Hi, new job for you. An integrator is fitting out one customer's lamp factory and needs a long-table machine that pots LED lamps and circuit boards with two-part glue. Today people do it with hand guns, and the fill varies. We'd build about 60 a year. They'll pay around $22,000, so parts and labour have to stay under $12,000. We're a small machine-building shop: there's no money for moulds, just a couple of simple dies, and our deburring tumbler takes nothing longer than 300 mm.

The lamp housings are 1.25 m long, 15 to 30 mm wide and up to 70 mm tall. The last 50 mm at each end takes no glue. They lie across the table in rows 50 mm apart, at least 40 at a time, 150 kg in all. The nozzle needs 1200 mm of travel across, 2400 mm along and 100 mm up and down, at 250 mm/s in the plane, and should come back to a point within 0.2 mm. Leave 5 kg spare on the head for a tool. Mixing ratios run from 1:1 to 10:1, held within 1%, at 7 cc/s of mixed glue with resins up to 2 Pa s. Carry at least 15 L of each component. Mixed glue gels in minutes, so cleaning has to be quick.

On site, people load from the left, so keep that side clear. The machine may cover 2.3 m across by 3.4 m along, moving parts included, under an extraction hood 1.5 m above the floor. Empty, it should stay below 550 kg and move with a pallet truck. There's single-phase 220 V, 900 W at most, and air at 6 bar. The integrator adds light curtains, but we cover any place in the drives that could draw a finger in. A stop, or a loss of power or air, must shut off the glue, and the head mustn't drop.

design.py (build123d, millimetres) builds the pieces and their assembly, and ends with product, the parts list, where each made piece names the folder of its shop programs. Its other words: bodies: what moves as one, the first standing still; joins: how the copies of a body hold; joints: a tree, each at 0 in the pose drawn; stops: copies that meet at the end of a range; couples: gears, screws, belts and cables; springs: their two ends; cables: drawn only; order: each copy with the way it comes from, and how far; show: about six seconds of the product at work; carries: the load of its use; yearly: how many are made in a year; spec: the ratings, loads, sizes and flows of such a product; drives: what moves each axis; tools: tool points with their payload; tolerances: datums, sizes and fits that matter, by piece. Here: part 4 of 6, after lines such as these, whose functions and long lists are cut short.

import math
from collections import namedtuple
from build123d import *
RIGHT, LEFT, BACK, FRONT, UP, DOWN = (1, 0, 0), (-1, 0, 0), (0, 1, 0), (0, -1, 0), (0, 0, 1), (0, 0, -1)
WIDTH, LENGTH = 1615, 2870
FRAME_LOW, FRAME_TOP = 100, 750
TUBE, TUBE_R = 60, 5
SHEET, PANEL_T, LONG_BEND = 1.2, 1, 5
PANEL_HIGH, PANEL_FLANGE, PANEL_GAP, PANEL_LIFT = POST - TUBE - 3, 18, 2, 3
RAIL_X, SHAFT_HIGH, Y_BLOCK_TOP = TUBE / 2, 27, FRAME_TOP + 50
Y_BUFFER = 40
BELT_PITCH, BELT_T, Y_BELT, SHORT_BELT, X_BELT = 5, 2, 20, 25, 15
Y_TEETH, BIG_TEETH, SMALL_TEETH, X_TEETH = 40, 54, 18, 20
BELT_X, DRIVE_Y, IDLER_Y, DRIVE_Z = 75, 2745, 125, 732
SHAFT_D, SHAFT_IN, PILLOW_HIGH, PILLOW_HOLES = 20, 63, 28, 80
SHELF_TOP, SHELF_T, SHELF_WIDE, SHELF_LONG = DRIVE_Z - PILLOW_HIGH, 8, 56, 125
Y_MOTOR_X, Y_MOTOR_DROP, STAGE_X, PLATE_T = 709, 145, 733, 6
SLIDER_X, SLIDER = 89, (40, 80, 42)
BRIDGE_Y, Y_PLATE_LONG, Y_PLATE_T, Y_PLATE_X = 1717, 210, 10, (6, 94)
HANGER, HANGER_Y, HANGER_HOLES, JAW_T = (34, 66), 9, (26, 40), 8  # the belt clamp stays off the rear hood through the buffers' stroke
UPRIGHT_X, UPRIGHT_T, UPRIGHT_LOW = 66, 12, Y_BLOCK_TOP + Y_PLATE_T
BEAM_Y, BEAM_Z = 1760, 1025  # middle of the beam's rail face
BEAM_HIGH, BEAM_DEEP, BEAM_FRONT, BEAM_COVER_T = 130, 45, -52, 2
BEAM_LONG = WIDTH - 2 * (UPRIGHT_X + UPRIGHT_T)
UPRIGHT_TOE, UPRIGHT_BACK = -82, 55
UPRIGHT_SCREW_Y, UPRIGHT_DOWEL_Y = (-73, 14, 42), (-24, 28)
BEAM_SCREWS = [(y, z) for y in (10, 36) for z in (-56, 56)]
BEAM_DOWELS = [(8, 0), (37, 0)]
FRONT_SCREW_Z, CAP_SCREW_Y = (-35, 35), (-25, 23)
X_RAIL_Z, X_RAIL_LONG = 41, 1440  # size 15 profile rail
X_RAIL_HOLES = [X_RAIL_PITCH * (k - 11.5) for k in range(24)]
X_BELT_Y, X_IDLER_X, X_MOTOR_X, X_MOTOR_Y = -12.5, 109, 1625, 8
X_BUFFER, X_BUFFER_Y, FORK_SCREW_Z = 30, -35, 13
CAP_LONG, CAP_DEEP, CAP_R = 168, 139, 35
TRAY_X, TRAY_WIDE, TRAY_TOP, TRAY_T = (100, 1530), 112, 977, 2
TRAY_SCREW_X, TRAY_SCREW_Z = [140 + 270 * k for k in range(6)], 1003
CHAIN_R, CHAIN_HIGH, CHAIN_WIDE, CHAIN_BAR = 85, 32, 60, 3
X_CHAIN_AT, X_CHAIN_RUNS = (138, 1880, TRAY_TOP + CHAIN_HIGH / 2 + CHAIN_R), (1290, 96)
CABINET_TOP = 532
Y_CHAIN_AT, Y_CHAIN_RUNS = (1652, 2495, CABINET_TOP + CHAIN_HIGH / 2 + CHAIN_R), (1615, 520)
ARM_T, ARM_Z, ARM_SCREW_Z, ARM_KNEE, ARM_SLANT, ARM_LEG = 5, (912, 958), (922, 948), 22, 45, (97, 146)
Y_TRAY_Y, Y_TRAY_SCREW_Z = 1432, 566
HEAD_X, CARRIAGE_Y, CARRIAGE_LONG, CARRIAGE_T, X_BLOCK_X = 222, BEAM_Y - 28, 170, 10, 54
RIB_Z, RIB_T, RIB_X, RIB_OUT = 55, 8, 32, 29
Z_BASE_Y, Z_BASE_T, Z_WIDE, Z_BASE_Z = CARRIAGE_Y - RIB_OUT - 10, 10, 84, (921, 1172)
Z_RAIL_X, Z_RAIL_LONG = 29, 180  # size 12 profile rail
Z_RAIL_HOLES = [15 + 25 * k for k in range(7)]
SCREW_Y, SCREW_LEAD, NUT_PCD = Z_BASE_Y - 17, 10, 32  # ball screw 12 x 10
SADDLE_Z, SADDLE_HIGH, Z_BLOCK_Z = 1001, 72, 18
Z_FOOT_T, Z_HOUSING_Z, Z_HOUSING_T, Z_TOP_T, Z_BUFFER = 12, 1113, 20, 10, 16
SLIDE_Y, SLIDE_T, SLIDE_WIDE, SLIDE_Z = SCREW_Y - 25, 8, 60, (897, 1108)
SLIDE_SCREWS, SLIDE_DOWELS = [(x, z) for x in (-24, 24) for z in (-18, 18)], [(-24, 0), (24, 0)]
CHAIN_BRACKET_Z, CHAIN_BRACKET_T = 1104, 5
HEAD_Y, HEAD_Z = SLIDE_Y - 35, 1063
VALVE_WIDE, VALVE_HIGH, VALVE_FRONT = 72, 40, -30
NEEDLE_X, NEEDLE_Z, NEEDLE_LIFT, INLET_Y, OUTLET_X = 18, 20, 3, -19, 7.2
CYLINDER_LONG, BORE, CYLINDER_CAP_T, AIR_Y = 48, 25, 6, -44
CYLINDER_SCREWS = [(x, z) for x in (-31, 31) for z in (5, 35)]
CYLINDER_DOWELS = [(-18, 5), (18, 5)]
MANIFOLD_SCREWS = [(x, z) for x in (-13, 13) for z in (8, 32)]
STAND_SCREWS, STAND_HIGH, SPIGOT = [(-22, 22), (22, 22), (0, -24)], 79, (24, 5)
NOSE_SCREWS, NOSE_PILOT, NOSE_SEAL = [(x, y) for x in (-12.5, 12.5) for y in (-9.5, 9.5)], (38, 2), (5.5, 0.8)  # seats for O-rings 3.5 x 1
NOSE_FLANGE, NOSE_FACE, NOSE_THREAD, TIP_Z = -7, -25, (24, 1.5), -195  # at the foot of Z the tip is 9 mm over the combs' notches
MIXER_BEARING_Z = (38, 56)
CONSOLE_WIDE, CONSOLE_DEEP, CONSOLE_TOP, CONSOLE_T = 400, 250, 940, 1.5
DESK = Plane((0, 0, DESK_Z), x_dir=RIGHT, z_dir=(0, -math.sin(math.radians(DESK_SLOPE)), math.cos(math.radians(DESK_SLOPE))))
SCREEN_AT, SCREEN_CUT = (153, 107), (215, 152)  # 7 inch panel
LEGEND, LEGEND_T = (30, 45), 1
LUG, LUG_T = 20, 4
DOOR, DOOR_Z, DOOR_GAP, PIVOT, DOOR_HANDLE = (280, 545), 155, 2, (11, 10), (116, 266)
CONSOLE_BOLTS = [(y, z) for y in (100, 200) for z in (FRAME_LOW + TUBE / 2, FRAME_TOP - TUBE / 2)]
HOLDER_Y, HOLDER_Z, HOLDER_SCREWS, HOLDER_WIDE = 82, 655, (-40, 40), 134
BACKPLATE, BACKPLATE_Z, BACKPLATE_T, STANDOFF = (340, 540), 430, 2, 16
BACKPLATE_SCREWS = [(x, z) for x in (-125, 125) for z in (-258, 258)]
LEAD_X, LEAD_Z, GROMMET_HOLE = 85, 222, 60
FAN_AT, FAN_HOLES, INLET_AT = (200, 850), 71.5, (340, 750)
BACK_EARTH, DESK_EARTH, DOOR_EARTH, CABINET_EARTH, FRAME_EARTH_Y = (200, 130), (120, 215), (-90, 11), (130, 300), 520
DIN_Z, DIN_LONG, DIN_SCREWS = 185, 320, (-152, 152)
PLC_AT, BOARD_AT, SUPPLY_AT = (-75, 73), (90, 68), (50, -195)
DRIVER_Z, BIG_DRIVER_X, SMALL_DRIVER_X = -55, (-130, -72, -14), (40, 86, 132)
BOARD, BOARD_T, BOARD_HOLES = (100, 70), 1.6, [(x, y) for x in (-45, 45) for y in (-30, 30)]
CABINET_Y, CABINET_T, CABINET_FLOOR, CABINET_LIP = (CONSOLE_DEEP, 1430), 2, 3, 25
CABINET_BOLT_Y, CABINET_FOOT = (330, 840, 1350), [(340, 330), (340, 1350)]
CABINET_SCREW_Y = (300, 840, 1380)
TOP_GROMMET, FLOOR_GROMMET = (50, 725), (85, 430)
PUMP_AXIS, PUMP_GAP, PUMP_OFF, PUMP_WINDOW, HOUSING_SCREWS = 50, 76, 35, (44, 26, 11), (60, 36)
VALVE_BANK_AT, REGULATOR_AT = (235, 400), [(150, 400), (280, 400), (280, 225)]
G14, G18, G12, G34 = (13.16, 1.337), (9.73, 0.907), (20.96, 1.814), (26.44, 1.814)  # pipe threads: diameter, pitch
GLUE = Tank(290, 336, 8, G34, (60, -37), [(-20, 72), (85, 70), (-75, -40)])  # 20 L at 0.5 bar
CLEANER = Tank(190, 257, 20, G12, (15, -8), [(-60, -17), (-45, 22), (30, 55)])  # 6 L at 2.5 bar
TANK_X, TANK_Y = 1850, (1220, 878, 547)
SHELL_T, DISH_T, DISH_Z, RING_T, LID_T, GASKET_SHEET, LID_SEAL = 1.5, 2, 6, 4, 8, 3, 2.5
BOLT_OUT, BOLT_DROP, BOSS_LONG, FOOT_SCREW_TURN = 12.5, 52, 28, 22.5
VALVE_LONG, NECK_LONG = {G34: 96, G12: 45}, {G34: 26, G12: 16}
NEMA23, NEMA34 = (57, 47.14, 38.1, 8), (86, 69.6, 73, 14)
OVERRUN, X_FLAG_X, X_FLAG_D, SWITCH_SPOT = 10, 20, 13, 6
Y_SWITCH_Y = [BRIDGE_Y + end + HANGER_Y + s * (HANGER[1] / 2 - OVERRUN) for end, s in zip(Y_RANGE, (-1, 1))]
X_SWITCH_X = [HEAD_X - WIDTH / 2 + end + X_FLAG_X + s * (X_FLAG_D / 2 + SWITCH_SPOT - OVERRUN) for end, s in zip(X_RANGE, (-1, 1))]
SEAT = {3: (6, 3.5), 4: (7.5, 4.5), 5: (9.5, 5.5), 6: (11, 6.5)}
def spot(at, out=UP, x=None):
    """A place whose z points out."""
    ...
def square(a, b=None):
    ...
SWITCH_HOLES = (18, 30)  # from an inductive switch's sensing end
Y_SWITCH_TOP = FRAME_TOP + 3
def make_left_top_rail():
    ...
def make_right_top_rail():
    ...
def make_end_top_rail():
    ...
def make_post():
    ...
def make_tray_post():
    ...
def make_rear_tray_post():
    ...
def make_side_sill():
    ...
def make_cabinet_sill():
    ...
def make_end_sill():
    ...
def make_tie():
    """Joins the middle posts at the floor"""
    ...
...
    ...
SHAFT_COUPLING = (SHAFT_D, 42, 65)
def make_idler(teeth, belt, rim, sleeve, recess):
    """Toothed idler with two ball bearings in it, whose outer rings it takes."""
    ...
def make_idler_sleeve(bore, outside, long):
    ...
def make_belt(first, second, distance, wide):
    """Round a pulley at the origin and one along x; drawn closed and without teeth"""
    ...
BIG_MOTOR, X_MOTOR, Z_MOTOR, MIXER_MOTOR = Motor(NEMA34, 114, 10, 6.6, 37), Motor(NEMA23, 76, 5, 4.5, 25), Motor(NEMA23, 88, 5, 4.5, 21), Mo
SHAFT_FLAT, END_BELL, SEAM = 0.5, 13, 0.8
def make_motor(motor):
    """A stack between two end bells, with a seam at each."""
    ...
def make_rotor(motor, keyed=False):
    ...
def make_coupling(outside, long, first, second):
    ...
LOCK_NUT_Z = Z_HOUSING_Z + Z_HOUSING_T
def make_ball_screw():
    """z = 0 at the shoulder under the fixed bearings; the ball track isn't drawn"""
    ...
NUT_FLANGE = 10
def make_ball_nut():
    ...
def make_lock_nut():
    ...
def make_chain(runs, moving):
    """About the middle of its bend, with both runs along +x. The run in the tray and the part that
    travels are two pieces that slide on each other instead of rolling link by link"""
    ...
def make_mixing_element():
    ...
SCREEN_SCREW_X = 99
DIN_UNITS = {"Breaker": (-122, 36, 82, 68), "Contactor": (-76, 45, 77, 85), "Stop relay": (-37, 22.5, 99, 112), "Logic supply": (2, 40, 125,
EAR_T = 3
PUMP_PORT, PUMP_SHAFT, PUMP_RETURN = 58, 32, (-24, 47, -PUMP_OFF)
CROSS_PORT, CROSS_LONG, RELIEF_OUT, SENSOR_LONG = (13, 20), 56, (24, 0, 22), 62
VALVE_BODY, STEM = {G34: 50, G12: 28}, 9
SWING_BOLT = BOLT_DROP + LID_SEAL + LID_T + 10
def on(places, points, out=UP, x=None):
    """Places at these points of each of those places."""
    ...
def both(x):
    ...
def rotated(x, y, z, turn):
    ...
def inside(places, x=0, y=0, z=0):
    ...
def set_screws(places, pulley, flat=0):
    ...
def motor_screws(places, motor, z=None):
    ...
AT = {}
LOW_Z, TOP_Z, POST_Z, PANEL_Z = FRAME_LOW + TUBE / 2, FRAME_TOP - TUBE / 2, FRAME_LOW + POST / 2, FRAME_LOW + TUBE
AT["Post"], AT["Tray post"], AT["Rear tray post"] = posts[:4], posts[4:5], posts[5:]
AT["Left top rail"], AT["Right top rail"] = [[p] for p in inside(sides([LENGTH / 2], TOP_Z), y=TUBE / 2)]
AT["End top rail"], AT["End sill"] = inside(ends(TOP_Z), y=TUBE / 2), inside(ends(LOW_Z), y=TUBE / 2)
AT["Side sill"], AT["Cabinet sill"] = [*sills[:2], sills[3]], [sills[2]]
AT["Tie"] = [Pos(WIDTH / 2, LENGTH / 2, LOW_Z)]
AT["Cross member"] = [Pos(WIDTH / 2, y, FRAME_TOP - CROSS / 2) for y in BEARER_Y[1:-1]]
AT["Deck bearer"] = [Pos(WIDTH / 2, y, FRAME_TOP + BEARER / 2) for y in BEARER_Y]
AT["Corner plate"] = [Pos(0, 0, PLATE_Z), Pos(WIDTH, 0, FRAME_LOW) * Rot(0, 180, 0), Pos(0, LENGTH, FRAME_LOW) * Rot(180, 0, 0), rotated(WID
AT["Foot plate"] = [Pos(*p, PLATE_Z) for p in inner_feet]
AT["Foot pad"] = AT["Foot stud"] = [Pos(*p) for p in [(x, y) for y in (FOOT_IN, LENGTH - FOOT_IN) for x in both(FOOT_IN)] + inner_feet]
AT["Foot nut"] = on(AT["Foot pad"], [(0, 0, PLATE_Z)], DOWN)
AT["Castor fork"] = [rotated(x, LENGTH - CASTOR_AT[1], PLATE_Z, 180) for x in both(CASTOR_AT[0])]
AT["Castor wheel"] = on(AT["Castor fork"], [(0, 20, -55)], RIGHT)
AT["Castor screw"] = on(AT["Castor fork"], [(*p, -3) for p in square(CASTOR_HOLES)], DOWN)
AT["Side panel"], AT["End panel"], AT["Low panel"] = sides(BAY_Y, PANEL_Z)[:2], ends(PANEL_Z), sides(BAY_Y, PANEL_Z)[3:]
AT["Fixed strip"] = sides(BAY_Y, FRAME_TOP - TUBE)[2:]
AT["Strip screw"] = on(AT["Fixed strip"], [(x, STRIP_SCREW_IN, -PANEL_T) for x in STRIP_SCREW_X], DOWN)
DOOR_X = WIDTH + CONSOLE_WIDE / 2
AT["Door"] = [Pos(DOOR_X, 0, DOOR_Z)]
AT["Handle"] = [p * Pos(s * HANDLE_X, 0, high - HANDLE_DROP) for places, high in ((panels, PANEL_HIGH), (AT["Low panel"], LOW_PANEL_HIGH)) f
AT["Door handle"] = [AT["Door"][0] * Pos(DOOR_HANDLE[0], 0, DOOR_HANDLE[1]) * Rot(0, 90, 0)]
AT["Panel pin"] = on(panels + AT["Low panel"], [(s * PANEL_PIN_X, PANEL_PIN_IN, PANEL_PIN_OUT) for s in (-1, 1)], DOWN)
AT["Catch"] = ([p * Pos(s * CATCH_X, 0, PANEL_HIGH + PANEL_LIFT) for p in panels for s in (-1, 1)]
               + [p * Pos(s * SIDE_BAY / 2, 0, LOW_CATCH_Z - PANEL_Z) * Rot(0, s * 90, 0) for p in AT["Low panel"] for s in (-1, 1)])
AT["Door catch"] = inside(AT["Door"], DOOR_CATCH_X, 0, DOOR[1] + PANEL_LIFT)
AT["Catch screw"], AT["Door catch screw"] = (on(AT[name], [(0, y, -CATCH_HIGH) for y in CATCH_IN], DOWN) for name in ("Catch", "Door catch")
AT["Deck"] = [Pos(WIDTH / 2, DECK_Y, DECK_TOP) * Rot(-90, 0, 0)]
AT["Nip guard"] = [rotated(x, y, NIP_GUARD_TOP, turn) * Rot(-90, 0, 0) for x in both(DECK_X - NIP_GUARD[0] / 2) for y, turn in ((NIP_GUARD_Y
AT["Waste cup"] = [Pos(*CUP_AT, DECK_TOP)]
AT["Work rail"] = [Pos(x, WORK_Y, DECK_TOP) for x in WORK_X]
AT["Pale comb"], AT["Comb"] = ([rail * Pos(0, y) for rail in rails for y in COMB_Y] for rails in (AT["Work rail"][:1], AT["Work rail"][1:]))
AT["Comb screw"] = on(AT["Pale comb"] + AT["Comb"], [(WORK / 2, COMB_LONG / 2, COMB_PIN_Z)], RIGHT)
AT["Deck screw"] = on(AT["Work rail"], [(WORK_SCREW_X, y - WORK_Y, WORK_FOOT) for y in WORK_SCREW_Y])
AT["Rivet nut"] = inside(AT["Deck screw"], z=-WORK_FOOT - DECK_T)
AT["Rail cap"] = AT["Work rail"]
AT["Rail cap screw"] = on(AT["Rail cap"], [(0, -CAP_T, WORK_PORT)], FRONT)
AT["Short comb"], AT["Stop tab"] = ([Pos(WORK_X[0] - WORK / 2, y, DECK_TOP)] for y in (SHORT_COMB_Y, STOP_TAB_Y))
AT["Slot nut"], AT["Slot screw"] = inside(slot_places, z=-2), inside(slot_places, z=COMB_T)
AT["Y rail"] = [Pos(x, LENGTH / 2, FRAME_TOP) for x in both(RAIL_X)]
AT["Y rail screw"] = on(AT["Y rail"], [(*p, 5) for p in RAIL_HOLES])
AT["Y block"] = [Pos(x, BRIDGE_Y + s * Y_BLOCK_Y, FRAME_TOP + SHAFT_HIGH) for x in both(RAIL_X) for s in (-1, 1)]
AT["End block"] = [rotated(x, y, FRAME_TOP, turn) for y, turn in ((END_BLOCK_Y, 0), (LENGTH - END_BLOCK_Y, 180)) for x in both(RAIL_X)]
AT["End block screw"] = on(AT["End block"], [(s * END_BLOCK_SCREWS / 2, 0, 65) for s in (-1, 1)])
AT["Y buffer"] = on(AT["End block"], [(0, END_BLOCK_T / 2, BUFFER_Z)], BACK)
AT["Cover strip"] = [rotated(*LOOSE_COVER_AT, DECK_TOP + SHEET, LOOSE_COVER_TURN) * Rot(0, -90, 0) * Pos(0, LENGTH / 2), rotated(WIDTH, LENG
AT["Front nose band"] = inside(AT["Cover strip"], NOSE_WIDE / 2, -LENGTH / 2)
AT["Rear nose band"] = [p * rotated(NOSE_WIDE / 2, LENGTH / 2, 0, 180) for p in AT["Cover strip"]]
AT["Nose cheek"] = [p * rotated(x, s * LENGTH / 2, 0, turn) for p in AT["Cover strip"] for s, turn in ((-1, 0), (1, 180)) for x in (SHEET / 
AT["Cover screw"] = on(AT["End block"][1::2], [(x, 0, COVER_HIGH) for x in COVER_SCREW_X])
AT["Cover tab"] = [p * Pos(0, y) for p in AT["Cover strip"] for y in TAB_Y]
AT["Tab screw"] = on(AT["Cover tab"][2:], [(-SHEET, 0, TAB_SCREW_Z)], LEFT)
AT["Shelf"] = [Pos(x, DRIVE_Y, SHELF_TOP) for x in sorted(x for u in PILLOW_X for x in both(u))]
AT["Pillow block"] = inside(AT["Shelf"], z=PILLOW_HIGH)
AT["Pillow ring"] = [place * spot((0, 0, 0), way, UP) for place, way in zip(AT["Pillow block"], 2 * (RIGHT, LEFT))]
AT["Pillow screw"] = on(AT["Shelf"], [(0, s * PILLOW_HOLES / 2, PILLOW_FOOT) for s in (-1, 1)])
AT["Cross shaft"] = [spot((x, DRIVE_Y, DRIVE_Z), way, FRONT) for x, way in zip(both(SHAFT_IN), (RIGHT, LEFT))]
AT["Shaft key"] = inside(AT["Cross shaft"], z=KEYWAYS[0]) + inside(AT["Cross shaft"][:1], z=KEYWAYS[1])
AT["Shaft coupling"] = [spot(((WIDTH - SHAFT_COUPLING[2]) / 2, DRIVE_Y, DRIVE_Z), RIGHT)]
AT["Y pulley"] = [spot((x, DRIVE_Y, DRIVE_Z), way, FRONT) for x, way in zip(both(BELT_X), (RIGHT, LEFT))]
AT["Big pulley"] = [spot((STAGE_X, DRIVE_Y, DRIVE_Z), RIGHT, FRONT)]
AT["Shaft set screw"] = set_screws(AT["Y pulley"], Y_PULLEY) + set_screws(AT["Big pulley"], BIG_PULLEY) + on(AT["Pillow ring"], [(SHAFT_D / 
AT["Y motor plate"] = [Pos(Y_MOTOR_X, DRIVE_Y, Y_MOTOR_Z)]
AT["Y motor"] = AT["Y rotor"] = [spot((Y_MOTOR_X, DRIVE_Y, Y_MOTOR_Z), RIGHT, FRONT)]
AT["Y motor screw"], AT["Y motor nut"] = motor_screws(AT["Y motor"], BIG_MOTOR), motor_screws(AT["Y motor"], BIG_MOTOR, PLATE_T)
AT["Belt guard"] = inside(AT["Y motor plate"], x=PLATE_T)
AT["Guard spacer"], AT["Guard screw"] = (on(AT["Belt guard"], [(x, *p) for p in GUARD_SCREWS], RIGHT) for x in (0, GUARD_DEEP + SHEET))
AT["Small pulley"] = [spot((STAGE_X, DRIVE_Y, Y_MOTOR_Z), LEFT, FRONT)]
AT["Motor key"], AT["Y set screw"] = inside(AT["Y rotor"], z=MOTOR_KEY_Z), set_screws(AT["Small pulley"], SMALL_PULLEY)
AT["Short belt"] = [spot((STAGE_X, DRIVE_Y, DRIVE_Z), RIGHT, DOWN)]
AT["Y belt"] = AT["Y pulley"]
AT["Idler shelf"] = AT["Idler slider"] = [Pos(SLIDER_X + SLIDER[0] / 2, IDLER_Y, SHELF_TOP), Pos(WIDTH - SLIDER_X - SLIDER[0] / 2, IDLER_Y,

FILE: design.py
AT["Slider screw"] = on(AT["Idler shelf"], [(0, s * SLIDER_SCREW_Y, -SHELF_T) for s in (-1, 1)], DOWN)
AT["Jack screw"] = on(AT["Idler shelf"], [(0, SLIDER[1] / 2 + 50, JACK_Z)], BACK)
AT["Jack nut"] = on(AT["Idler shelf"], [(0, JACK_WALL + SHELF_T, JACK_Z)], BACK)
AT["Idler axle"] = [spot((x, IDLER_Y, DRIVE_Z), way, FRONT) for x, way in zip(both(SLIDER_X), (LEFT, RIGHT))]
AT["Y idler"] = AT["Y idler sleeve"] = inside(AT["Idler axle"], z=SLIDER_X - BELT_X)
AT["Axle clip"] = inside(AT["Idler axle"], z=AXLE_CLIP + 0.02)
AT["Y switch"] = [spot((WIDTH - TUBE, y, Y_SWITCH_TOP), LEFT, DOWN) for y in Y_SWITCH_Y]

BEAM = Pos(WIDTH / 2, BEAM_Y, BEAM_Z)
AT["Carriage plate"] = [Pos(0, BRIDGE_Y, Y_BLOCK_TOP), Pos(WIDTH, BRIDGE_Y, UPRIGHT_LOW) * Rot(0, 180, 0)]
AT["Y block screw"] = [Pos(x, BRIDGE_Y + y, UPRIGHT_LOW) for u, y in Y_BLOCK_SCREWS for x in both(u)]
AT["Belt hanger"] = [Pos(x, BRIDGE_Y + HANGER_Y, BELT_TOP) for x in both(BELT_X)]
AT["Y jaw"] = inside(AT["Belt hanger"], z=-BELT_T)
AT["Hanger screw"] = on(AT["Belt hanger"], [(*p, HANGER_HIGH + Y_PLATE_T) for p in square(*HANGER_HOLES)])
AT["Left upright"], AT["Right upright"] = ([Pos(x, BEAM_Y, BEAM_Z)] for x in both(UPRIGHT_X))
AT["Upright screw"] = [spot((x, BEAM_Y + y, Y_BLOCK_TOP), DOWN) for x in both(UPRIGHT_MID) for y in UPRIGHT_SCREW_Y]
AT["Upright dowel"] = [spot((x, BEAM_Y + y, UPRIGHT_LOW + 10), DOWN) for x in both(UPRIGHT_MID) for y in UPRIGHT_DOWEL_Y]
AT["Beam"], AT["Beam cover"] = [BEAM], inside([BEAM], y=UPRIGHT_FRONT)
beam_ends = ((-1, LEFT), (1, RIGHT))
AT["Beam screw"] = [BEAM * spot((s * (BEAM_LONG / 2 + UPRIGHT_T - SEAT[6][1]), y, z), way) for s, way in beam_ends for y, z in BEAM_SCREWS]
AT["Beam dowel"] = [BEAM * spot((s * (BEAM_LONG / 2 - 8), y, z), way) for s, way in beam_ends for y, z in BEAM_DOWELS]
AT["Front screw"] = on([BEAM], [(s * (BEAM_LONG + UPRIGHT_T) / 2, UPRIGHT_FRONT - BEAM_COVER_T, z) for s in (-1, 1) for z in FRONT_SCREW_Z], FRONT)
AT["X buffer"] = [BEAM * spot((-s * BEAM_LONG / 2, X_BUFFER_Y, 0), way) for s, way in beam_ends[::-1]]
AT["X rail"] = on([BEAM], [(0, 0, s * X_RAIL_Z) for s in (-1, 1)], FRONT, RIGHT)
AT["X rail screw"] = on(AT["X rail"], [(x, 0, SIZE_15.high - SIZE_15.seat[1]) for x in X_RAIL_HOLES])
AT["X block"] = on(AT["X rail"], [(HEAD_X - WIDTH / 2 + s * X_BLOCK_X, 0, 0) for s in (-1, 1)], UP, RIGHT)
AT["X switch"] = [BEAM * spot((x, 0, 0), FRONT, way) for x, way in zip(X_SWITCH_X, (RIGHT, LEFT))]
AT["Idler fork"] = inside(AT["Left upright"], UPRIGHT_T, X_BELT_Y)
AT["Fork screw"] = on(AT["Left upright"], [(SEAT[5][1], X_BELT_Y, s * FORK_SCREW_Z) for s in (-1, 1)], LEFT)
AT["X idler"] = AT["X idler sleeve"] = AT["X belt"] = on(AT["Idler fork"], [(FORK_PIN, 0, 0)], FRONT, RIGHT)
AT["Fork pin"] = inside(AT["X idler"], z=-12)
AT["X motor bracket"] = AT["Cap band"] = AT["Right upright"]
AT["X bracket screw"] = on(AT["Right upright"], [(X_BRACKET_T, y, z) for y, z in X_BRACKET_SCREWS], RIGHT)
AT["X motor"] = AT["X rotor"] = on(AT["Right upright"], [(X_MOTOR_OUT, X_MOTOR_Y, 0)], FRONT, RIGHT)
AT["X motor screw"], AT["X motor nut"] = motor_screws(AT["X motor"], X_MOTOR), motor_screws(AT["X motor"], X_MOTOR, X_BRACKET_T)
AT["X pulley"] = on(AT["Right upright"], [(X_MOTOR_OUT, X_BELT_Y, 0)], BACK, RIGHT)
AT["X set screw"] = set_screws(AT["X pulley"], X_PULLEY, SHAFT_FLAT)
AT["Cap cheek"] = [AT["Cap band"][0] * Pos(0, BEAM_FRONT + y) for y in (0, CAP_DEEP - SHEET)]
AT["Cap floor"] = inside(AT["Cap band"], z=-BEAM_HIGH / 2)
AT["Cap screw"] = on(AT["Cap band"], [(-UPRIGHT_T / 2, y, BEAM_HIGH / 2 + SHEET) for y in CAP_SCREW_Y])
AT["X tray"] = [Pos(0, BEAM_Y + BEAM_DEEP, TRAY_TOP)]
AT["X tray screw"] = on(AT["X tray"], [(x, TRAY_T, TRAY_SCREW_Z - TRAY_TOP) for x in TRAY_SCREW_X], BACK)
AT["Chain arm"] = [Pos(WIDTH - UPRIGHT_MID, BEAM_Y + UPRIGHT_BACK)]
AT["Arm screw"] = on(AT["Chain arm"], [(0, ARM_T, z) for z in ARM_SCREW_Z], BACK)
AT["Y tray"] = [Pos(WIDTH, Y_TRAY_Y, CABINET_TOP)]
AT["Y tray screw"] = [spot((WIDTH + TRAY_T, y, Y_TRAY_SCREW_Z), RIGHT) for y in Y_TRAY_SCREW_Y]
AT["X chain run"] = AT["X chain bend"] = [Pos(X_CHAIN_AT)]
AT["Y chain run"] = AT["Y chain bend"] = [rotated(*Y_CHAIN_AT, -90)]

for axis, runs, seats in (("X", X_CHAIN_RUNS, (TRAY_T, CHAIN_BRACKET_T)), ("Y", Y_CHAIN_RUNS, (CABINET_T, ARM_T))):
    for end, run, z, seat in zip(("run", "bend"), runs, (-CHAIN_R, CHAIN_R), seats):
        AT[f"{axis} {end} screw"] = on(AT[f"{axis} chain run"], [(run - CHAIN_SCREW_IN, u, z - CHAIN_HIGH / 2 + CHAIN_BAR) for u in CHAIN_SCREW_U])
        AT[f"{axis} {end} nut"] = on(AT[f"{axis} {end} screw"], [(0, 0, -CHAIN_BAR - seat)], DOWN)

AT["X carriage"] = [Pos(HEAD_X, CARRIAGE_Y, BEAM_Z)]
AT["X block screw"], AT["X clamp screw"] = (on(AT["X carriage"], [(x, SEAT[4][1] - CARRIAGE_T, z) for x, z in points], FRONT) for points in (X_BLOCK_SCREWS, X_CLAMP_SCREWS))
AT["X clamp"], AT["X jaw"] = inside(AT["X carriage"], z=X_CLAMP_Z), inside(AT["X carriage"], z=X_CLAMP_Z - BELT_T)
AT["X jaw screw"] = on(AT["X jaw"], [(*p, -X_JAW_T) for p in X_JAW_SCREWS], DOWN)
AT["X flag"], AT["X flag nut"] = (on(AT["X carriage"], [(X_FLAG_X, y, 0)], BACK, RIGHT) for y in (BEAM_Y - CARRIAGE_Y - SWITCH[2] - SWITCH_GAP - HEX_HEAD[8], 0))
AT["Z base"] = [Pos(HEAD_X, Z_BASE_Y, Z_BASE_Z[0])]
AT["Rib screw"] = on(AT["X carriage"], [(x, SEAT[4][1] - RIB_OUT - Z_BASE_T, z) for x, z in RIB_SCREWS], FRONT)
AT["Rib dowel"] = on(AT["X carriage"], [(x, 7 - RIB_OUT, z) for x, z in RIB_DOWELS], FRONT)
AT["Z rail"] = on(AT["Z base"], [(s * Z_RAIL_X, 0, 0) for s in (-1, 1)], FRONT, UP)
AT["Z rail screw"] = on(AT["Z rail"], [(z, 0, SIZE_12.high - SIZE_12.seat[1]) for z in Z_RAIL_HOLES])
AT["Z block"] = on(AT["Z rail"], [(SADDLE_Z - Z_BASE_Z[0] + s * Z_BLOCK_Z, 0, 0) for s in (-1, 1)], UP, RIGHT)


def on_screw(*heights):
    return [Pos(HEAD_X, SCREW_Y, z) for z in heights]


AT["Z foot"], AT["Z housing"], AT["Z motor plate"], AT["Z saddle"] = on_screw(Z_BASE_Z[0]), on_screw(Z_HOUSING_Z), on_screw(Z_BASE_Z[1]), on_screw(SADDLE_Z)
AT["Z foot screw"] = on(AT["Z foot"], [(x, TO_BASE + Z_BASE_T / 2, SEAT[4][1] - Z_FOOT_T) for x in Z_FOOT_SCREW_X], DOWN)
AT["Z housing screw"] = on(AT["Z housing"], [(x, TO_BASE + Z_BASE_T, Z_HOUSING_T / 2) for x in Z_HOUSING_SCREW_X], BACK)
AT["Z plate screw"] = on(AT["Z motor plate"], [(x, TO_BASE + Z_BASE_T / 2, Z_TOP_T - SEAT[4][1]) for x in Z_END_SCREW_X])
AT["Z bearing outer"] = AT["Z bearing inner"] = on_screw(Z_BASE_Z[0] - 7, Z_HOUSING_Z, LOCK_NUT_Z - 7)
AT["Z spacer"] = on_screw(Z_HOUSING_MID - Z_SPACER[2] / 2)
AT["Ball screw"], AT["Ball nut"], AT["Lock nut"], AT["Z coupling"] = on_screw(Z_HOUSING_Z), on_screw(SADDLE_Z + SADDLE_HIGH / 2), on_screw(LOCK_NUT_Z), on_screw(LOCK_NUT_Z + 13.5)
AT["Nut screw"] = on(AT["Ball nut"], [(*p, NUT_FLANGE) for p in NUT_SCREWS])
AT["Z cover"] = on_screw(Z_COVER_Z[0])
AT["Z cover screw"] = on(AT["Z cover"], [(x, TO_BASE - SHEET, (Z_COVER_Z[1] - Z_COVER_Z[0]) / 2) for x in Z_COVER_SCREW_X], FRONT)
AT["Z motor"] = AT["Z rotor"] = on(AT["Z motor plate"], [(0, 0, Z_TOP_T)], DOWN, RIGHT)
AT["Z motor screw"] = motor_screws(AT["Z motor"], Z_MOTOR)
AT["Z buffer"] = on(AT["Z housing"], [(*Z_BUFFER_AT, 0)], DOWN)
AT["Z switch"] = [spot((HEAD_X - Z_WIDE / 2, SCREW_Y, Z_SWITCH_TOP), LEFT, UP)]
for axis in "XYZ":
    AT[f"{axis} switch screw"] = on(AT[f"{axis} switch"], [(x, 0, SWITCH[2] - SEAT[3][1]) for x in SWITCH_HOLES])
AT["Saddle screw"] = on(AT["Z saddle"], [(x, SADDLE_FRONT + SADDLE_SEAT[1], z) for x, z in Z_BLOCK_SCREWS], FRONT)
AT["Z flag"] = inside(AT["Z saddle"], x=-SADDLE_WIDE / 2, z=Z_BLOCK_Z)
AT["Z flag screw"] = on(AT["Z flag"], [(-Z_FLAG_T, y, 0) for y in Z_FLAG_SCREW_Y], LEFT)
AT["Slide plate"] = [Pos(HEAD_X, SLIDE_Y, HEAD_Z)]
AT["Slide screw"] = on(AT["Z saddle"], [(x, SADDLE_FRONT - SLIDE_T, z) for x, z in SLIDE_SCREWS], FRONT)
AT["Slide dowel"] = on(AT["Z saddle"], [(x, SADDLE_FRONT + 7, z) for x, z in SLIDE_DOWELS], FRONT)
AT["Chain bracket"] = [Pos(HEAD_X, Z_BASE_Y + Z_BASE_T, CHAIN_BRACKET_Z)]
AT["Chain bracket screw"] = on(AT["Chain bracket"], [(x, CHAIN_BRACKET_T, 0) for x in CHAIN_BRACKET_X], BACK)

HEAD = [Pos(HEAD_X, HEAD_Y, HEAD_Z)]
AT["Manifold"] = AT["Cylinder block"] = AT["Mixer shaft"] = AT["Mixing element"] = AT["Nose"] = AT["Tube nut"] = AT["Mixing tube"] = HEAD
AT["Manifold screw"] = on(AT["Slide plate"], [(x, SLIDE_T - SEAT[4][1], z) for x, z in MANIFOLD_SCREWS], BACK)
AT["Cylinder cap"] = inside(HEAD, y=CYLINDER_FRONT)
AT["Cylinder screw"] = on(AT["Cylinder cap"], [(x, -CYLINDER_CAP_T, z) for x, z in CYLINDER_SCREWS], FRONT)
AT["Cylinder dowel"] = on(HEAD, [(x, VALVE_FRONT + 6.5, z) for x, z in CYLINDER_DOWELS], FRONT)
AT["Valve seat"] = on(HEAD, [(s * NEEDLE_X, SEAT_Y, NEEDLE_Z) for s in (-1, 1)], BACK)
AT["Needle"] = AT["Piston"] = on(HEAD, [(s * NEEDLE_X, PISTON_Y, NEEDLE_Z) for s in (-1, 1)], BACK)
AT["Piston seal"] = inside(AT["Piston"], z=(PISTON_GROOVE[1] + PISTON_GROOVE[2]) / 2)
AT["Valve spring"] = inside(AT["Piston"], z=-PISTON_T - SPRING_LONG)
AT["Glue seal"], AT["Air seal"] = inside(AT["Needle"], z=VALVE_FRONT - PISTON_Y), inside(AT["Needle"], z=VALVE_FRONT - PISTON_Y - NEEDLE_SEAL[2])
AT["Air fitting"] = on(HEAD, [(s * NEEDLE_X, AIR_Y, VALVE_HIGH) for s in (-1, 1)])
AT["Hose elbow"] = [HEAD[0] * spot((s * VALVE_WIDE / 2, INLET_Y, NEEDLE_Z), way, UP) for s, way in beam_ends]
AT["Flush check"], AT["Flush valve"] = ([HEAD[0] * spot((s * VALVE_WIDE / 2, 0, NEEDLE_Z), way, UP)] for s, way in beam_ends)
AT["Flush knob"] = AT["Flush valve"]
AT["Motor stand"] = inside(HEAD, z=VALVE_HIGH)
AT["Stand screw"] = on(HEAD, [(*p, SEAT[4][1]) for p in STAND_SCREWS], DOWN)
AT["Mixer cover"] = inside(AT["Motor stand"], y=-NEMA23[0] / 2, z=MIXER_COVER_Z)
AT["Mixer cover screw"] = on(AT["Mixer cover"], [(x, -SHEET, 0) for x in MIXER_COVER_X], FRONT)
AT["Shaft seal"], AT["Shaft bush"] = inside(HEAD, z=NOSE_FACE), inside(HEAD, z=NOSE_FACE + SHAFT_SEAL[2])
AT["Mixer bearing outer"] = AT["Mixer bearing inner"] = [HEAD[0] * Pos(0, 0, z) for z in MIXER_BEARING_Z]
AT["Mixer spacer"], AT["Mixer coupling"] = inside(AT["Motor stand"], z=STAND_FLOOR), inside(AT["Motor stand"], z=STAND_FLOOR + SPACER[2])
AT["Mixer motor"] = AT["Mixer rotor"] = on(AT["Motor stand"], [(0, 0, STAND_HIGH)], DOWN, RIGHT)
AT["Mixer motor screw"] = motor_screws(AT["Mixer motor"], MIXER_MOTOR)
AT["Nose seal"] = on(HEAD, [(s * OUTLET_X, 0, NOSE_PILOT[1] + NOSE_SEAL[1] / 2) for s in (-1, 1)])
AT["Nose screw"] = on(HEAD, [(*p, NOSE_FLANGE) for p in NOSE_SCREWS], DOWN)

SIDE = [Pos(WIDTH, 0, 0)]
AT["Console body"] = AT["Console hood"] = AT["Desk"] = AT["Cabinet top"] = AT["Cabinet floor"] = SIDE
AT["Console back"], AT["Console floor"] = inside(SIDE, y=CONSOLE_DEEP), inside(SIDE, z=FRAME_LOW)
AT["Console bolt"] = on(SIDE, [(CONSOLE_T, y, z) for y, z in CONSOLE_BOLTS], RIGHT)
AT["Desk screw"] = [SIDE[0] * p for p in (*DESK_SCREWS, FRONT_DESK_SCREW)]
AT["Desk lug"], AT["Front lug"] = inside(AT["Desk screw"][:-1], z=-CONSOLE_T), SIDE
AT["Touchscreen"] = AT["Screen glass"] = [SIDE[0] * DESK.location * Pos(*SCREEN_AT)]
AT["Screen clamp"] = [AT["Touchscreen"][0] * Rot(0, 0, turn) for turn in (0, 180)]
AT["Screen screw"] = on(AT["Screen clamp"], [(SCREEN_SCREW_X, 0, -32)], DOWN)
OPERATOR_NAMES = (("Selector", "Selector knob"), ("Stop button", "Stop cap"), ("Start button", "Start cap"), ("Emergency stop", "Mushroom"), ("Service socket",))
operators = [SIDE[0] * p for p in OPERATORS]
AT["Legend plate"] = operators[:3]
for names, place in zip(OPERATOR_NAMES, inside(AT["Legend plate"], z=LEGEND_T) + operators[3:]):
    AT.update({name: [place] for name in names})
AT["Operator nut"] = on(operators, [(0, 0, -CONSOLE_T)], DOWN)
AT["Door bar"] = inside(AT["Door"], z=-PANEL_LIFT - LUG_T) + inside(AT["Door"], z=DOOR[1] + PANEL_LIFT)
AT["Door washer"] = inside(AT["Door"], PIVOT_X, PIVOT[1], -PANEL_LIFT)
AT["Door pivot"] = AT["Door washer"] + on(AT["Door"], [(PIVOT_X, PIVOT[1], DOOR[1] + PANEL_LIFT)], DOWN)
AT["Pendant holder"] = inside(SIDE, CONSOLE_WIDE, HOLDER_Y, HOLDER_Z)
AT["Pendant"] = inside(AT["Pendant holder"], x=2.4)
AT["Holder screw"] = on(AT["Pendant holder"], [(CONSOLE_T, y, HOLDER_SCREW_Z - HOLDER_Z) for y in HOLDER_SCREWS], RIGHT)
AT["Holder nut"] = on(AT["Holder screw"], [(0, 0, -2 * CONSOLE_T)], DOWN)
AT["Gland"] = on(SIDE, [(CONSOLE_WIDE, *PENDANT_GLAND)], RIGHT)
AT["Gland nut"] = on(AT["Gland"], [(0, 0, -CONSOLE_T)], DOWN)
AT["Fan"] = on(AT["Console back"], [(FAN_AT[0], -CONSOLE_T, FAN_AT[1])], FRONT, RIGHT)
AT["Fan screw"] = on(AT["Fan"], [(*p, -CONSOLE_T) for p in square(FAN_HOLES)], DOWN)
AT["Mains inlet"] = AT["Inlet boot"] = on(AT["Console back"], [(INLET_AT[0], 0, INLET_AT[1])], BACK, LEFT)
AT["Inlet screw"], AT["Inlet nut"] = on(AT["Mains inlet"], [(s * 20, 0, 3) for s in (-1, 1)]), on(AT["Mains inlet"], [(s * 20, 0, -CONSOLE_T) for s in (-1, 1)], DOWN)
PLATE_Y = CONSOLE_DEEP - STANDOFF - BACKPLATE_T
PLATE = AT["Backplate"] = [spot((DOOR_X, PLATE_Y, BACKPLATE_Z), FRONT, RIGHT)]
AT["Standoff"], AT["Backplate screw"] = (on(PLATE, [(*p, z) for p in BACKPLATE_SCREWS]) for z in (-STANDOFF - BACKPLATE_T, 0))
AT["DIN rail"] = inside(PLATE, y=DIN_Z)
AT["DIN screw"] = on(AT["DIN rail"], [(x, 0, 1) for x in DIN_SCREWS])
AT.update({name: inside(AT["DIN rail"], x=unit[0]) for name, unit in DIN_UNITS.items()})
AT["PLC"], AT["Drive supply"], AT["Output board"] = inside(PLATE, *PLC_AT), inside(PLATE, *SUPPLY_AT), inside(PLATE, *BOARD_AT, 8 - BACKPLATE_T)
AT["Big driver"] = [PLATE[0] * Pos(x, DRIVER_Z) for x in BIG_DRIVER_X]
small_drivers = [PLATE[0] * Pos(x, DRIVER_Z) for x in SMALL_DRIVER_X]
AT["Small driver"], AT["Mixer driver"] = small_drivers[:2], small_drivers[2:]
AT["Unit screw"] = on(PLATE, [(*p, EAR_T) for p in UNIT_SCREWS])
AT["Backplate nut"] = on(PLATE, BACKPLATE_NUTS, DOWN)
# Earth points: screws in the backplate and the frame, studs in the console's back, the door, the desk and the cabinet
AT["Earth stud"] = (on(AT["Console back"], [(BACK_EARTH[0], 0, BACK_EARTH[1])], FRONT, RIGHT) + inside(AT["Door"], *DOOR_EARTH)
                    + on(SIDE, [(*DESK_EARTH, CONSOLE_TOP)], DOWN, RIGHT) + inside(SIDE, *CABINET_EARTH, FRAME_LOW))
AT["Earth lock washer"] = (inside(PLATE, *EARTH_AT) + on(SIDE, [(-TUBE, FRAME_EARTH_Y, LOW_Z)], LEFT, FRONT)
                           + [place * Pos(0, 0, t) for place, t in zip(AT["Earth stud"], (CONSOLE_T, SHEET, CONSOLE_T, CABINET_FLOOR))])
AT["Earth lug"] = inside(AT["Earth lock washer"], z=EARTH_WASHER)
AT["Earth screw"], AT["Earth nut"] = (inside(lugs, z=EARTH_LUG[1]) for lugs in (AT["Earth lug"][:2], AT["Earth lug"][2:]))
AT["Board standoff"], AT["Board screw"] = (on(AT["Output board"], [(*p, z) for p in BOARD_HOLES]) for z in (-8, BOARD_T))

AT["Cabinet end"] = inside(SIDE, y=CABINET_Y[0]) + inside(SIDE, y=CABINET_Y[1] - CABINET_T)
AT["Cabinet cover"] = inside(SIDE, x=CABINET_OUT)
AT["Cabinet screw"] = on(SIDE, [(CONSOLE_WIDE, y, z) for y in CABINET_SCREW_Y for z in COVER_SCREW_Z], RIGHT)
AT["Tank nut"], AT["Bank nut"] = on(SIDE, TANK_NUTS, DOWN), on(SIDE, BANK_NUTS, DOWN)
AT["Top lip nut"], AT["Low lip nut"], AT["Regulator nut"] = on(SIDE, TOP_LIP_NUTS, LEFT), on(SIDE, LOW_LIP_NUTS, LEFT), on(AT["Cabinet end"][1:], REGULATOR_NUTS, FRONT)
AT["Cabinet bolt"] = on(SIDE, [(CABINET_T, y, LOW_Z) for y in CABINET_BOLT_Y], RIGHT)
AT["Grommet"] = (on(SIDE, [(LEAD_X, y, LEAD_Z) for y in (PLATE_Y + BACKPLATE_T, CONSOLE_DEEP + CABINET_T)], FRONT) + on(SIDE, [(LEAD_X, CABINET_Y[1] - CABINET_T, LEAD_Z)], BACK)
                 + on(SIDE, [(*TOP_GROMMET, CABINET_TOP - CABINET_T), (*FLOOR_GROMMET, FRAME_LOW)]))
AT["Pump housing"] = [SIDE[0] * Pos(*p, FLOOR_TOP + PUMP_AXIS) for p in HOUSING_AT]
AT["Housing screw"] = on(AT["Pump housing"], [(*p, -PUMP_AXIS - CABINET_FLOOR) for p in square(*HOUSING_SCREWS)], DOWN)
pumps, AT["Pump motor"] = on(AT["Pump housing"], [(0, PUMP_GAP / 2, 0)], FRONT, RIGHT), on(AT["Pump housing"], [(0, -PUMP_GAP / 2, 0)], BACK, LEFT)
AT["Pump A"] = AT["Pump shaft A"] = pumps[:1]
AT["Pump B"] = AT["Pump shaft B"] = pumps[1:]
AT["Pump rotor"], AT["Pump coupling"] = AT["Pump motor"], inside(pumps, z=8)
AT["Pump screw"], AT["Pump motor screw"] = motor_screws(pumps, BIG_MOTOR), motor_screws(AT["Pump motor"], BIG_MOTOR)
AT["Pump cross"] = on(pumps, [(-PUMP_PORT, 0, -PUMP_OFF)], LEFT, BACK)
AT["Glue relief"], AT["Pressure sensor"] = (on(AT["Pump cross"], [(0, s * CROSS_PORT[0], CROSS_PORT[1])], (0, s, 0), RIGHT) for s in (-1, 1))
AT["Valve bank"] = inside(SIDE, *VALVE_BANK_AT, FLOOR_TOP)
AT["Bank screw"] = on(AT["Valve bank"], [(*p, EAR_T) for p in BANK_EARS])
regulators = on(SIDE, [(x, CABINET_Y[1], z) for x, z in REGULATOR_AT], BACK, LEFT)
AT["Air regulator"], AT["Tank regulator"], AT["Cleaner regulator"] = ([place] for place in regulators)
AT["Regulator screw"] = on(regulators, [(*p, EAR_T) for p in REGULATOR_EARS])

tank_places = [Pos(TANK_X, y, CABINET_TOP) for y in TANK_Y]
for name in ("Clevis", "Tank screw", "Funnel"):
    AT[name] = []
for kind, tank, places, lever_turn in (("Glue", GLUE, tank_places[:2], 48), ("Cleaner", CLEANER, tank_places[2:], 228)):
    lid_z = tank.high + LID_T + LID_SEAL
    AT[f"{kind} foot ring"], AT[f"{kind} shell"], AT[f"{kind} dish"] = places, inside(places, z=RING_T), inside(places, z=DISH_Z)
    AT[f"{kind} flange"], AT[f"{kind} gasket"], AT[f"{kind} lid"] = inside(places, z=tank.high), inside(places, z=lid_z - 2.75), inside(places, z=lid_z)
    AT[f"{kind} valve"] = [p * rotated(*tank.funnel, LID_T, lever_turn) for p in AT[f"{kind} lid"]]
    AT[f"{kind} lever"] = on(AT[f"{kind} valve"], [(VALVE_BODY[tank.valve] / 2 + 12, 0, VALVE_LONG[tank.valve] / 2)], RIGHT, BACK if tank is GLUE else FRONT)
    AT[f"{kind} neck"] = inside(AT[f"{kind} valve"], z=VALVE_LONG[tank.valve] + NECK_LONG[tank.valve])
    AT["Funnel"] += AT[f"{kind} neck"]
    AT["Clevis"] += [p * Rot(0, 0, 45 + 90 * k) * Pos(tank.d / 2 + BOLT_OUT, 0, tank.high + LID_T - BOLT_DROP) for p in places for k in range(4)]
    AT["Tank screw"] += on(places, [(*p, RING_T) for p in foot_screws(tank)])
AT["Swing bolt"] = AT["Clevis"]
AT["Clevis rivet"] = on(AT["Clevis"], [(0, CLEVIS_GAP / 2 + CLEVIS_T, 0)], BACK)
AT["Eye nut"] = [p * rotated(0, 0, SWING_BOLT - 10, 35 + 50 * k) for k, p in enumerate(AT["Clevis"])]
AT["Outlet boss"] = inside(tank_places, z=DISH_Z)
AT["Outlet valve"] = on(AT["Outlet boss"], [(0, 0, -BOSS_LONG)], DOWN, RIGHT)
AT["Outlet lever"] = on(AT["Outlet valve"], [(VALVE_BODY[G12] / 2 + 12, 0, VALVE_LONG[G12] / 2)], RIGHT, UP)
AT["Filter"] = inside(AT["Outlet valve"], z=VALVE_LONG[G12])
glue_ports, cleaner_ports = ([on(AT[f"{kind} lid"], [(*p, LID_T)], UP, RIGHT) for p in tank.ports] for kind, tank in (("Glue", GLUE), ("Cleaner", CLEANER)))
AT["Relief valve"], AT["Cleaner relief"] = glue_ports[0], cleaner_ports[0]
AT["Air cock"] = AT["Cock knob"] = glue_ports[1] + cleaner_ports[2]
AT["Level switch"] = glue_ports[2]
AT["Vent valve"] = [cleaner_ports[1][0] * Rot(0, 0, 138)]
AT["Vent lever"] = on(AT["Vent valve"], [(14, 0, 36)], RIGHT, UP)

# Screws on the bridge, the head and the drives, and each needle in its piston, are set with medium threadlocker; pipe threads with sealant.
STANDARD = {
    "ISO4762 M3x8": ["Z flag screw"],
    "ISO4762 M3x12": ["Z rail screw", "X switch screw", "Y switch screw", "Z switch screw"],
    "ISO4762 M3x16": ["Nose screw"],
    "ISO4762 M3x20": ["Saddle screw"],
    "ISO4762 M4x10": ["X block screw"],
    "ISO4762 M4x12": ["X clamp screw", "Rib screw", "Manifold screw", "Z motor screw", "Mixer motor screw"],
    "ISO4762 M4x16": ["X rail screw", "X motor screw", "X jaw screw", "Z plate screw", "Z foot screw", "Nut screw", "Slide screw"],
    "ISO4762 M4x20": ["Catch screw", "Door catch screw"],
    "ISO4762 M4x45": ["Stand screw"],
    "ISO4762 M4x55": ["Hanger screw"],
    "ISO4762 M4x65": ["Cylinder screw"],
    "ISO4762 M5x14": ["X bracket screw", "Slot screw", "Chain bracket screw"],
    "ISO4762 M5x16": ["Fork screw", "Arm screw"],
    "ISO4762 M5x20": ["Z housing screw"],
    "ISO4762 M5x70": ["End block screw"],
    "ISO4762 M6x14": ["Housing screw"],
    "ISO4762 M6x20": ["Slider screw", "Y block screw", "Beam screw", "Pump screw", "Pump motor screw"],
    "ISO4762 M6x25": ["Upright screw", "Y motor screw"],
    "ISO4762 M8x20": ["Pillow screw"],
    "ISO4017 M8x20": ["X flag"],
    "ISO4017 M8x50": ["Jack screw"],
    "ISO7380 M3x6": ["Board screw", "Z cover screw", "Mixer cover screw"],
    "ISO7380 M3x16": ["Comb screw"],
    "ISO7380 M4x6": ["Desk screw", "DIN screw", "Earth screw", "Strip screw", "Tab screw"],
    "ISO7380 M4x8": ["Cover screw", "Front screw", "Cap screw", "Screen screw", "Holder screw", "Unit screw", "Bank screw", "Regulator screw", "Cabinet screw", "Y tray screw"],
    "ISO7380 M4x10": ["Fan screw", "Inlet screw"],
    "ISO7380 M4x12": ["X run screw", "Y run screw"],
    "ISO7380 M4x16": ["X bend screw", "Y bend screw"],
    "ISO7380 M5x8": ["Console bolt", "Cabinet bolt", "Guard screw"],
    "ISO7380 M5x10": ["Y rail screw", "X tray screw", "Tank screw", "Backplate screw"],
    "ISO7380 M5x16": ["Rail cap screw", "Deck screw"],
    "ISO7380 M6x12": ["Castor screw"],
    "ISO4026 M4x6": ["X set screw", "Y set screw"],
    "ISO4026 M5x6": ["Shaft set screw"],
    "ISO4032 M4": ["Holder nut", "Inlet nut", "Earth nut"],
    "ISO4032 M8": ["Jack nut", "X flag nut"],
    "ISO4032 M20": ["Foot nut"],
    "ISO10511 M4": ["X motor nut", "X run nut", "X bend nut", "Y run nut", "Y bend nut"],
    "ISO10511 M6": ["Y motor nut"],
    "ISO2338 4x12": ["Cylinder dowel"],
    "ISO2338 4x14": ["Rib dowel", "Slide dowel"],
    "ISO2338 5x20": ["Upright dowel", "Beam dowel"],
    "ISO2338 6x8": ["Panel pin"],
    "ISO2338 8x24": ["Fork pin"],
    "RIVET 8x16": ["Clevis rivet"],
    "CLINCH M4": ["Backplate nut", "Bank nut", "Top lip nut", "Low lip nut", "Regulator nut"],
    "CLINCH M5": ["Tank nut"],
    "STUD M4x10": ["Earth stud"],
    "STANDOFF M3x8": ["Board standoff"],
    "STANDOFF M5x16": ["Standoff"],
}
SIZE_OF = {name: size for size, names in STANDARD.items() for name in names}


def placed(name, piece=None):
    piece = make_standard(SIZE_OF[name]) if piece is None else piece
    return [place * piece for place in AT[name]]


if __name__ == "__main__":
    assembly = Compound(children=[
        *placed("Post", make_post()),  # Post
        *placed("Tray post", make_tray_post()),  # Tray post
        *placed("Rear tray post", make_rear_tray_post()),  # Rear tray post
        *placed("Left top rail", make_left_top_rail()),  # Left top rail
        *placed("Right top rail", make_right_top_rail()),  # Right top rail
        *placed("End top rail", make_end_top_rail()),  # End top rail
        *placed("End sill", make_end_sill()),  # End sill
        *placed("Side sill", make_side_sill()),  # Side sill
        *placed("Cabinet sill", make_cabinet_sill()),  # Cabinet sill
        *placed("Tie", make_tie()),  # Tie
        *placed("Cross member", make_cross_member()),  # Cross member
        *placed("Deck bearer", make_deck_bearer()),  # Deck bearer
        *placed("Corner plate", make_corner_plate()),  # Corner plate
        *placed("Foot plate", make_foot_plate()),  # Foot plate
        *placed("Foot pad", make_foot_pad()),  # Foot pad
        *placed("Foot stud", make_foot_stud()),  # Foot stud
        *placed("Foot nut"),  # Foot nut
        *placed("Castor fork", make_castor_fork()),  # Castor fork
        *placed("Castor wheel", make_castor_wheel()),  # Castor wheel
        *placed("Castor screw"),  # Castor screw
        *placed("Side panel", make_side_panel()),  # Side panel
        *placed("End panel", make_end_panel()),  # End panel
        *placed("Low panel", make_low_panel()),  # Low panel
        *placed("Fixed strip", make_fixed_strip()),  # Fixed strip
        *placed("Strip screw"),  # Strip screw
        *placed("Door", make_door()),  # Door
        *placed("Handle", make_handle(PANEL_T)),  # Handle
        *placed("Door handle", make_handle(SHEET)),  # Door handle
        *placed("Panel pin"),  # Panel pin
        *placed("Catch", make_catch(PANEL_T)),  # Catch
        *placed("Door catch", make_catch(SHEET)),  # Door catch
        *placed("Catch screw"),  # Catch screw
        *placed("Door catch screw"),  # Door catch screw
        *placed("Deck", make_deck()),  # Deck
        *placed("Nip guard", make_nip_guard()),  # Nip guard
        *placed("Waste cup", make_waste_cup()),  # Waste cup
        *placed("Work rail", make_work_rail()),  # Work rail
        *placed("Pale comb", make_comb()),  # Pale comb
        *placed("Comb", make_comb()),  # Comb
        *placed("Comb screw"),  # Comb screw
        *placed("Deck screw"),  # Deck screw
        *placed("Rivet nut", make_rivet_nut()),  # Rivet nut
        *placed("Rail cap", make_rail_cap()),  # Rail cap
        *placed("Rail cap screw"),  # Rail cap screw
        *placed("Short comb", make_short_comb()),  # Short comb
        *placed("Stop tab", make_stop_tab()),  # Stop tab
        *placed("Slot nut", make_slot_nut()),  # Slot nut
        *placed("Slot screw"),  # Slot screw
        *placed("Y rail", make_y_rail()),  # Y rail
        *placed("Y rail screw"),  # Y rail screw
        *placed("Y block", make_y_block()),  # Y block
        *placed("End block", make_end_block()),  # End block
        *placed("End block screw"),  # End block screw
        *placed("Y buffer", make_buffer(20, Y_BUFFER, 6, 10)),  # Y buffer
        *placed("Cover strip", make_cover_strip()),  # Cover strip
        *placed("Front nose band", make_front_nose_band()),  # Front nose band
        *placed("Rear nose band", make_rear_nose_band()),  # Rear nose band
        *placed("Nose cheek", make_nose_cheek()),  # Nose cheek
        *placed("Cover screw"),  # Cover screw
        *placed("Cover tab", make_cover_tab()),  # Cover tab
        *placed("Tab screw"),  # Tab screw
        *placed("Shelf", make_shelf()),  # Shelf
        *placed("Pillow block", make_pillow_block()),  # Pillow block
        *placed("Pillow ring", make_pillow_ring()),  # Pillow ring
        *placed("Pillow screw"),  # Pillow screw
        *placed("Cross shaft", make_cross_shaft()),  # Cross shaft
        *placed("Shaft key", make_key(SHAFT_D)),  # Shaft key
        *placed("Shaft coupling", ring(*SHAFT_COUPLING)),  # Shaft coupling
        *placed("Y pulley", make_pulley(Y_PULLEY)),  # Y pulley
        *placed("Big pulley", make_pulley(BIG_PULLEY)),  # Big pulley
        *placed("Shaft set screw"),  # Shaft set screw
        *placed("Y motor plate", make_y_motor_plate()),  # Y motor plate
        *placed("Y motor", make_motor(BIG_MOTOR)),  # Y motor
        *placed("Y rotor", make_rotor(BIG_MOTOR, keyed=True)),  # Y rotor
        *placed("Y motor screw"),  # Y motor screw
        *placed("Y motor nut"),  # Y motor nut
        *placed("Belt guard", make_belt_guard()),  # Belt guard
        *placed("Guard spacer", make_guard_spacer()),  # Guard spacer
        *placed("Guard screw"),  # Guard screw
        *placed("Small pulley", make_pulley(SMALL_PULLEY)),  # Small pulley
        *placed("Motor key", make_key(NEMA34[3])),  # Motor key
        *placed("Y set screw"),  # Y set screw
        *placed("Short belt", make_belt(BIG_TEETH, SMALL_TEETH, Y_MOTOR_DROP, SHORT_BELT)),  # Short belt
        *placed("Y belt", make_belt(Y_TEETH, Y_TEETH, DRIVE_Y - IDLER_Y, Y_BELT)),  # Y belt
        *placed("Idler shelf", make_idler_shelf()),  # Idler shelf
        *placed("Idler slider", make_idler_slider()),  # Idler slider
        *placed("Slider screw"),  # Slider screw
        *placed("Jack screw"),  # Jack screw
        *placed("Jack nut"),  # Jack nut
        *placed("Idler axle", make_idler_axle()),  # Idler axle
        *placed("Y idler", make_idler(Y_TEETH, Y_BELT, 2, 17, (24, 8))),  # Y idler
        *placed("Y idler sleeve", make_idler_sleeve(12, 17, IDLER_SLEEVE)),  # Y idler sleeve
        *placed("Axle clip", make_clip()),  # Axle clip
        *placed("Y switch", make_switch()),  # Y switch
        *placed("Carriage plate", make_carriage_plate()),  # Carriage plate
        *placed("Y block screw"),  # Y block screw
        *placed("Belt hanger", make_belt_hanger()),  # Belt hanger
        *placed("Y jaw", make_y_jaw()),  # Y jaw
        *placed("Hanger screw"),  # Hanger screw
        *placed("Left upright", make_left_upright()),  # Left upright
        *placed("Right upright", make_right_upright()),  # Right upright
        *placed("Upright screw"),  # Upright screw
        *placed("Upright dowel"),  # Upright dowel
        *placed("Beam", make_beam()),  # Beam
        *placed("Beam cover", make_beam_cover()),  # Beam cover
        *placed("Beam screw"),  # Beam screw
        *placed("Beam dowel"),  # Beam dowel
        *placed("Front screw"),  # Front screw
        *placed("X buffer", make_buffer(15, X_BUFFER, 4, 6)),  # X buffer
        *placed("X rail", profile_rail(SIZE_15, -X_RAIL_LONG / 2, X_RAIL_LONG / 2, X_RAIL_HOLES)),  # X rail
        *placed("X rail screw"),  # X rail screw
        *placed("X block", rail_block(SIZE_15)),  # X block
        *placed("X switch", make_switch()),  # X switch
        *placed("Idler fork", make_idler_fork()),  # Idler fork
        *placed("Fork screw"),  # Fork screw
        *placed("X idler", make_idler(X_TEETH, X_BELT, 1.5, 12, (18, 8))),  # X idler
        *placed("X idler sleeve", make_idler_sleeve(8, 12, X_IDLER_SLEEVE)),  # X idler sleeve
        *placed("X belt", make_belt(X_TEETH, X_TEETH, X_MOTOR_X - X_IDLER_X, X_BELT)),  # X belt

        *placed("Fork pin"),  # Fork pin
        *placed("X motor bracket", make_x_motor_bracket()),  # X motor bracket
        *placed("Cap band", make_cap_band()),  # Cap band
        *placed("X bracket screw"),  # X bracket screw
        *placed("X motor", make_motor(X_MOTOR)),  # X motor
        *placed("X rotor", make_rotor(X_MOTOR)),  # X rotor
        *placed("X motor screw"),  # X motor screw
        *placed("X motor nut"),  # X motor nut
        *placed("X pulley", make_pulley(X_PULLEY)),  # X pulley
        *placed("X set screw"),  # X set screw
        *placed("Cap cheek", make_cap_cheek()),  # Cap cheek
        *placed("Cap floor", make_cap_floor()),  # Cap floor
        *placed("Cap screw"),  # Cap screw
        *placed("X tray", make_x_tray()),  # X tray
        *placed("X tray screw"),  # X tray screw
        *placed("Chain arm", make_chain_arm()),  # Chain arm
        *placed("Arm screw"),  # Arm screw
        *placed("Y tray", make_y_tray()),  # Y tray
        *placed("Y tray screw"),  # Y tray screw
        *placed("X chain run", make_chain(X_CHAIN_RUNS, False)),  # X chain run
        *placed("X chain bend", make_chain(X_CHAIN_RUNS, True)),  # X chain bend
        *placed("Y chain run", make_chain(Y_CHAIN_RUNS, False)),  # Y chain run
        *placed("Y chain bend", make_chain(Y_CHAIN_RUNS, True)),  # Y chain bend
        *placed("X run screw"),  # X run screw
        *placed("X run nut"),  # X run nut
        *placed("X bend screw"),  # X bend screw
        *placed("X bend nut"),  # X bend nut
        *placed("Y run screw"),  # Y run screw
        *placed("Y run nut"),  # Y run nut
        *placed("Y bend screw"),  # Y bend screw
        *placed("Y bend nut"),  # Y bend nut
        *placed("X carriage", make_x_carriage()),  # X carriage
        *placed("X block screw"),  # X block screw
        *placed("X clamp screw"),  # X clamp screw
        *placed("X clamp", make_x_clamp()),  # X clamp
        *placed("X jaw", make_x_jaw()),  # X jaw
        *placed("X jaw screw"),  # X jaw screw
        *placed("X flag"),  # X flag
        *placed("X flag nut"),  # X flag nut
        *placed("Z base", make_z_base()),  # Z base
        *placed("Rib screw"),  # Rib screw
        *placed("Rib dowel"),  # Rib dowel
        *placed("Z rail", profile_rail(SIZE_12, 0, Z_RAIL_LONG, Z_RAIL_HOLES)),  # Z rail
        *placed("Z rail screw"),  # Z rail screw
        *placed("Z block", rail_block(SIZE_12)),  # Z block
        *placed("Z foot", make_z_foot()),  # Z foot
        *placed("Z housing", make_z_housing()),  # Z housing
        *placed("Z motor plate", make_z_motor_plate()),  # Z motor plate
        *placed("Z saddle", make_z_saddle()),  # Z saddle
        *placed("Z foot screw"),  # Z foot screw
        *placed("Z housing screw"),  # Z housing screw
        *placed("Z plate screw"),  # Z plate screw
        *placed("Z bearing outer", make_bearing_ring("608", True)),  # Z bearing outer
        *placed("Z bearing inner", make_bearing_ring("608", False)),  # Z bearing inner
        *placed("Z spacer", make_z_spacer()),  # Z spacer
        *placed("Ball screw", make_ball_screw()),  # Ball screw
        *placed("Ball nut", make_ball_nut()),  # Ball nut
        *placed("Lock nut", make_lock_nut()),  # Lock nut
        *placed("Z coupling", make_coupling(20, 25, 8, 8)),  # Z coupling
        *placed("Z cover", make_z_cover()),  # Z cover
        *placed("Z cover screw"),  # Z cover screw
        *placed("Nut screw"),  # Nut screw
        *placed("Z motor", make_motor(Z_MOTOR)),  # Z motor
        *placed("Z rotor", make_rotor(Z_MOTOR)),  # Z rotor
        *placed("Z motor screw"),  # Z motor screw
        *placed("Z buffer", make_buffer(12, Z_BUFFER, 4, 6)),  # Z buffer
        *placed("Z switch", make_switch()),  # Z switch
        *placed("X switch screw"),  # X switch screw
        *placed("Y switch screw"),  # Y switch screw
        *placed("Z switch screw"),  # Z switch screw
        *placed("Saddle screw"),  # Saddle screw
        *placed("Z flag", make_z_flag()),  # Z flag
        *placed("Z flag screw"),  # Z flag screw
        *placed("Slide plate", make_slide_plate()),  # Slide plate
        *placed("Slide screw"),  # Slide screw
        *placed("Slide dowel"),  # Slide dowel
        *placed("Chain bracket", make_chain_bracket()),  # Chain bracket
        *placed("Chain bracket screw"),  # Chain bracket screw
        *placed("Manifold", make_manifold()),  # Manifold
        *placed("Cylinder block", make_cylinder_block()),  # Cylinder block
        *placed("Mixer shaft", make_mixer_shaft()),  # Mixer shaft
        *placed("Mixing element", make_mixing_element()),  # Mixing element
        *placed("Manifold screw"),  # Manifold screw
        *placed("Cylinder cap", make_cylinder_cap()),  # Cylinder cap
        *placed("Cylinder screw"),  # Cylinder screw
        *placed("Cylinder dowel"),  # Cylinder dowel
        *placed("Valve seat", make_valve_seat()),  # Valve seat
        *placed("Needle", make_needle()),  # Needle
        *placed("Piston", make_piston()),  # Piston
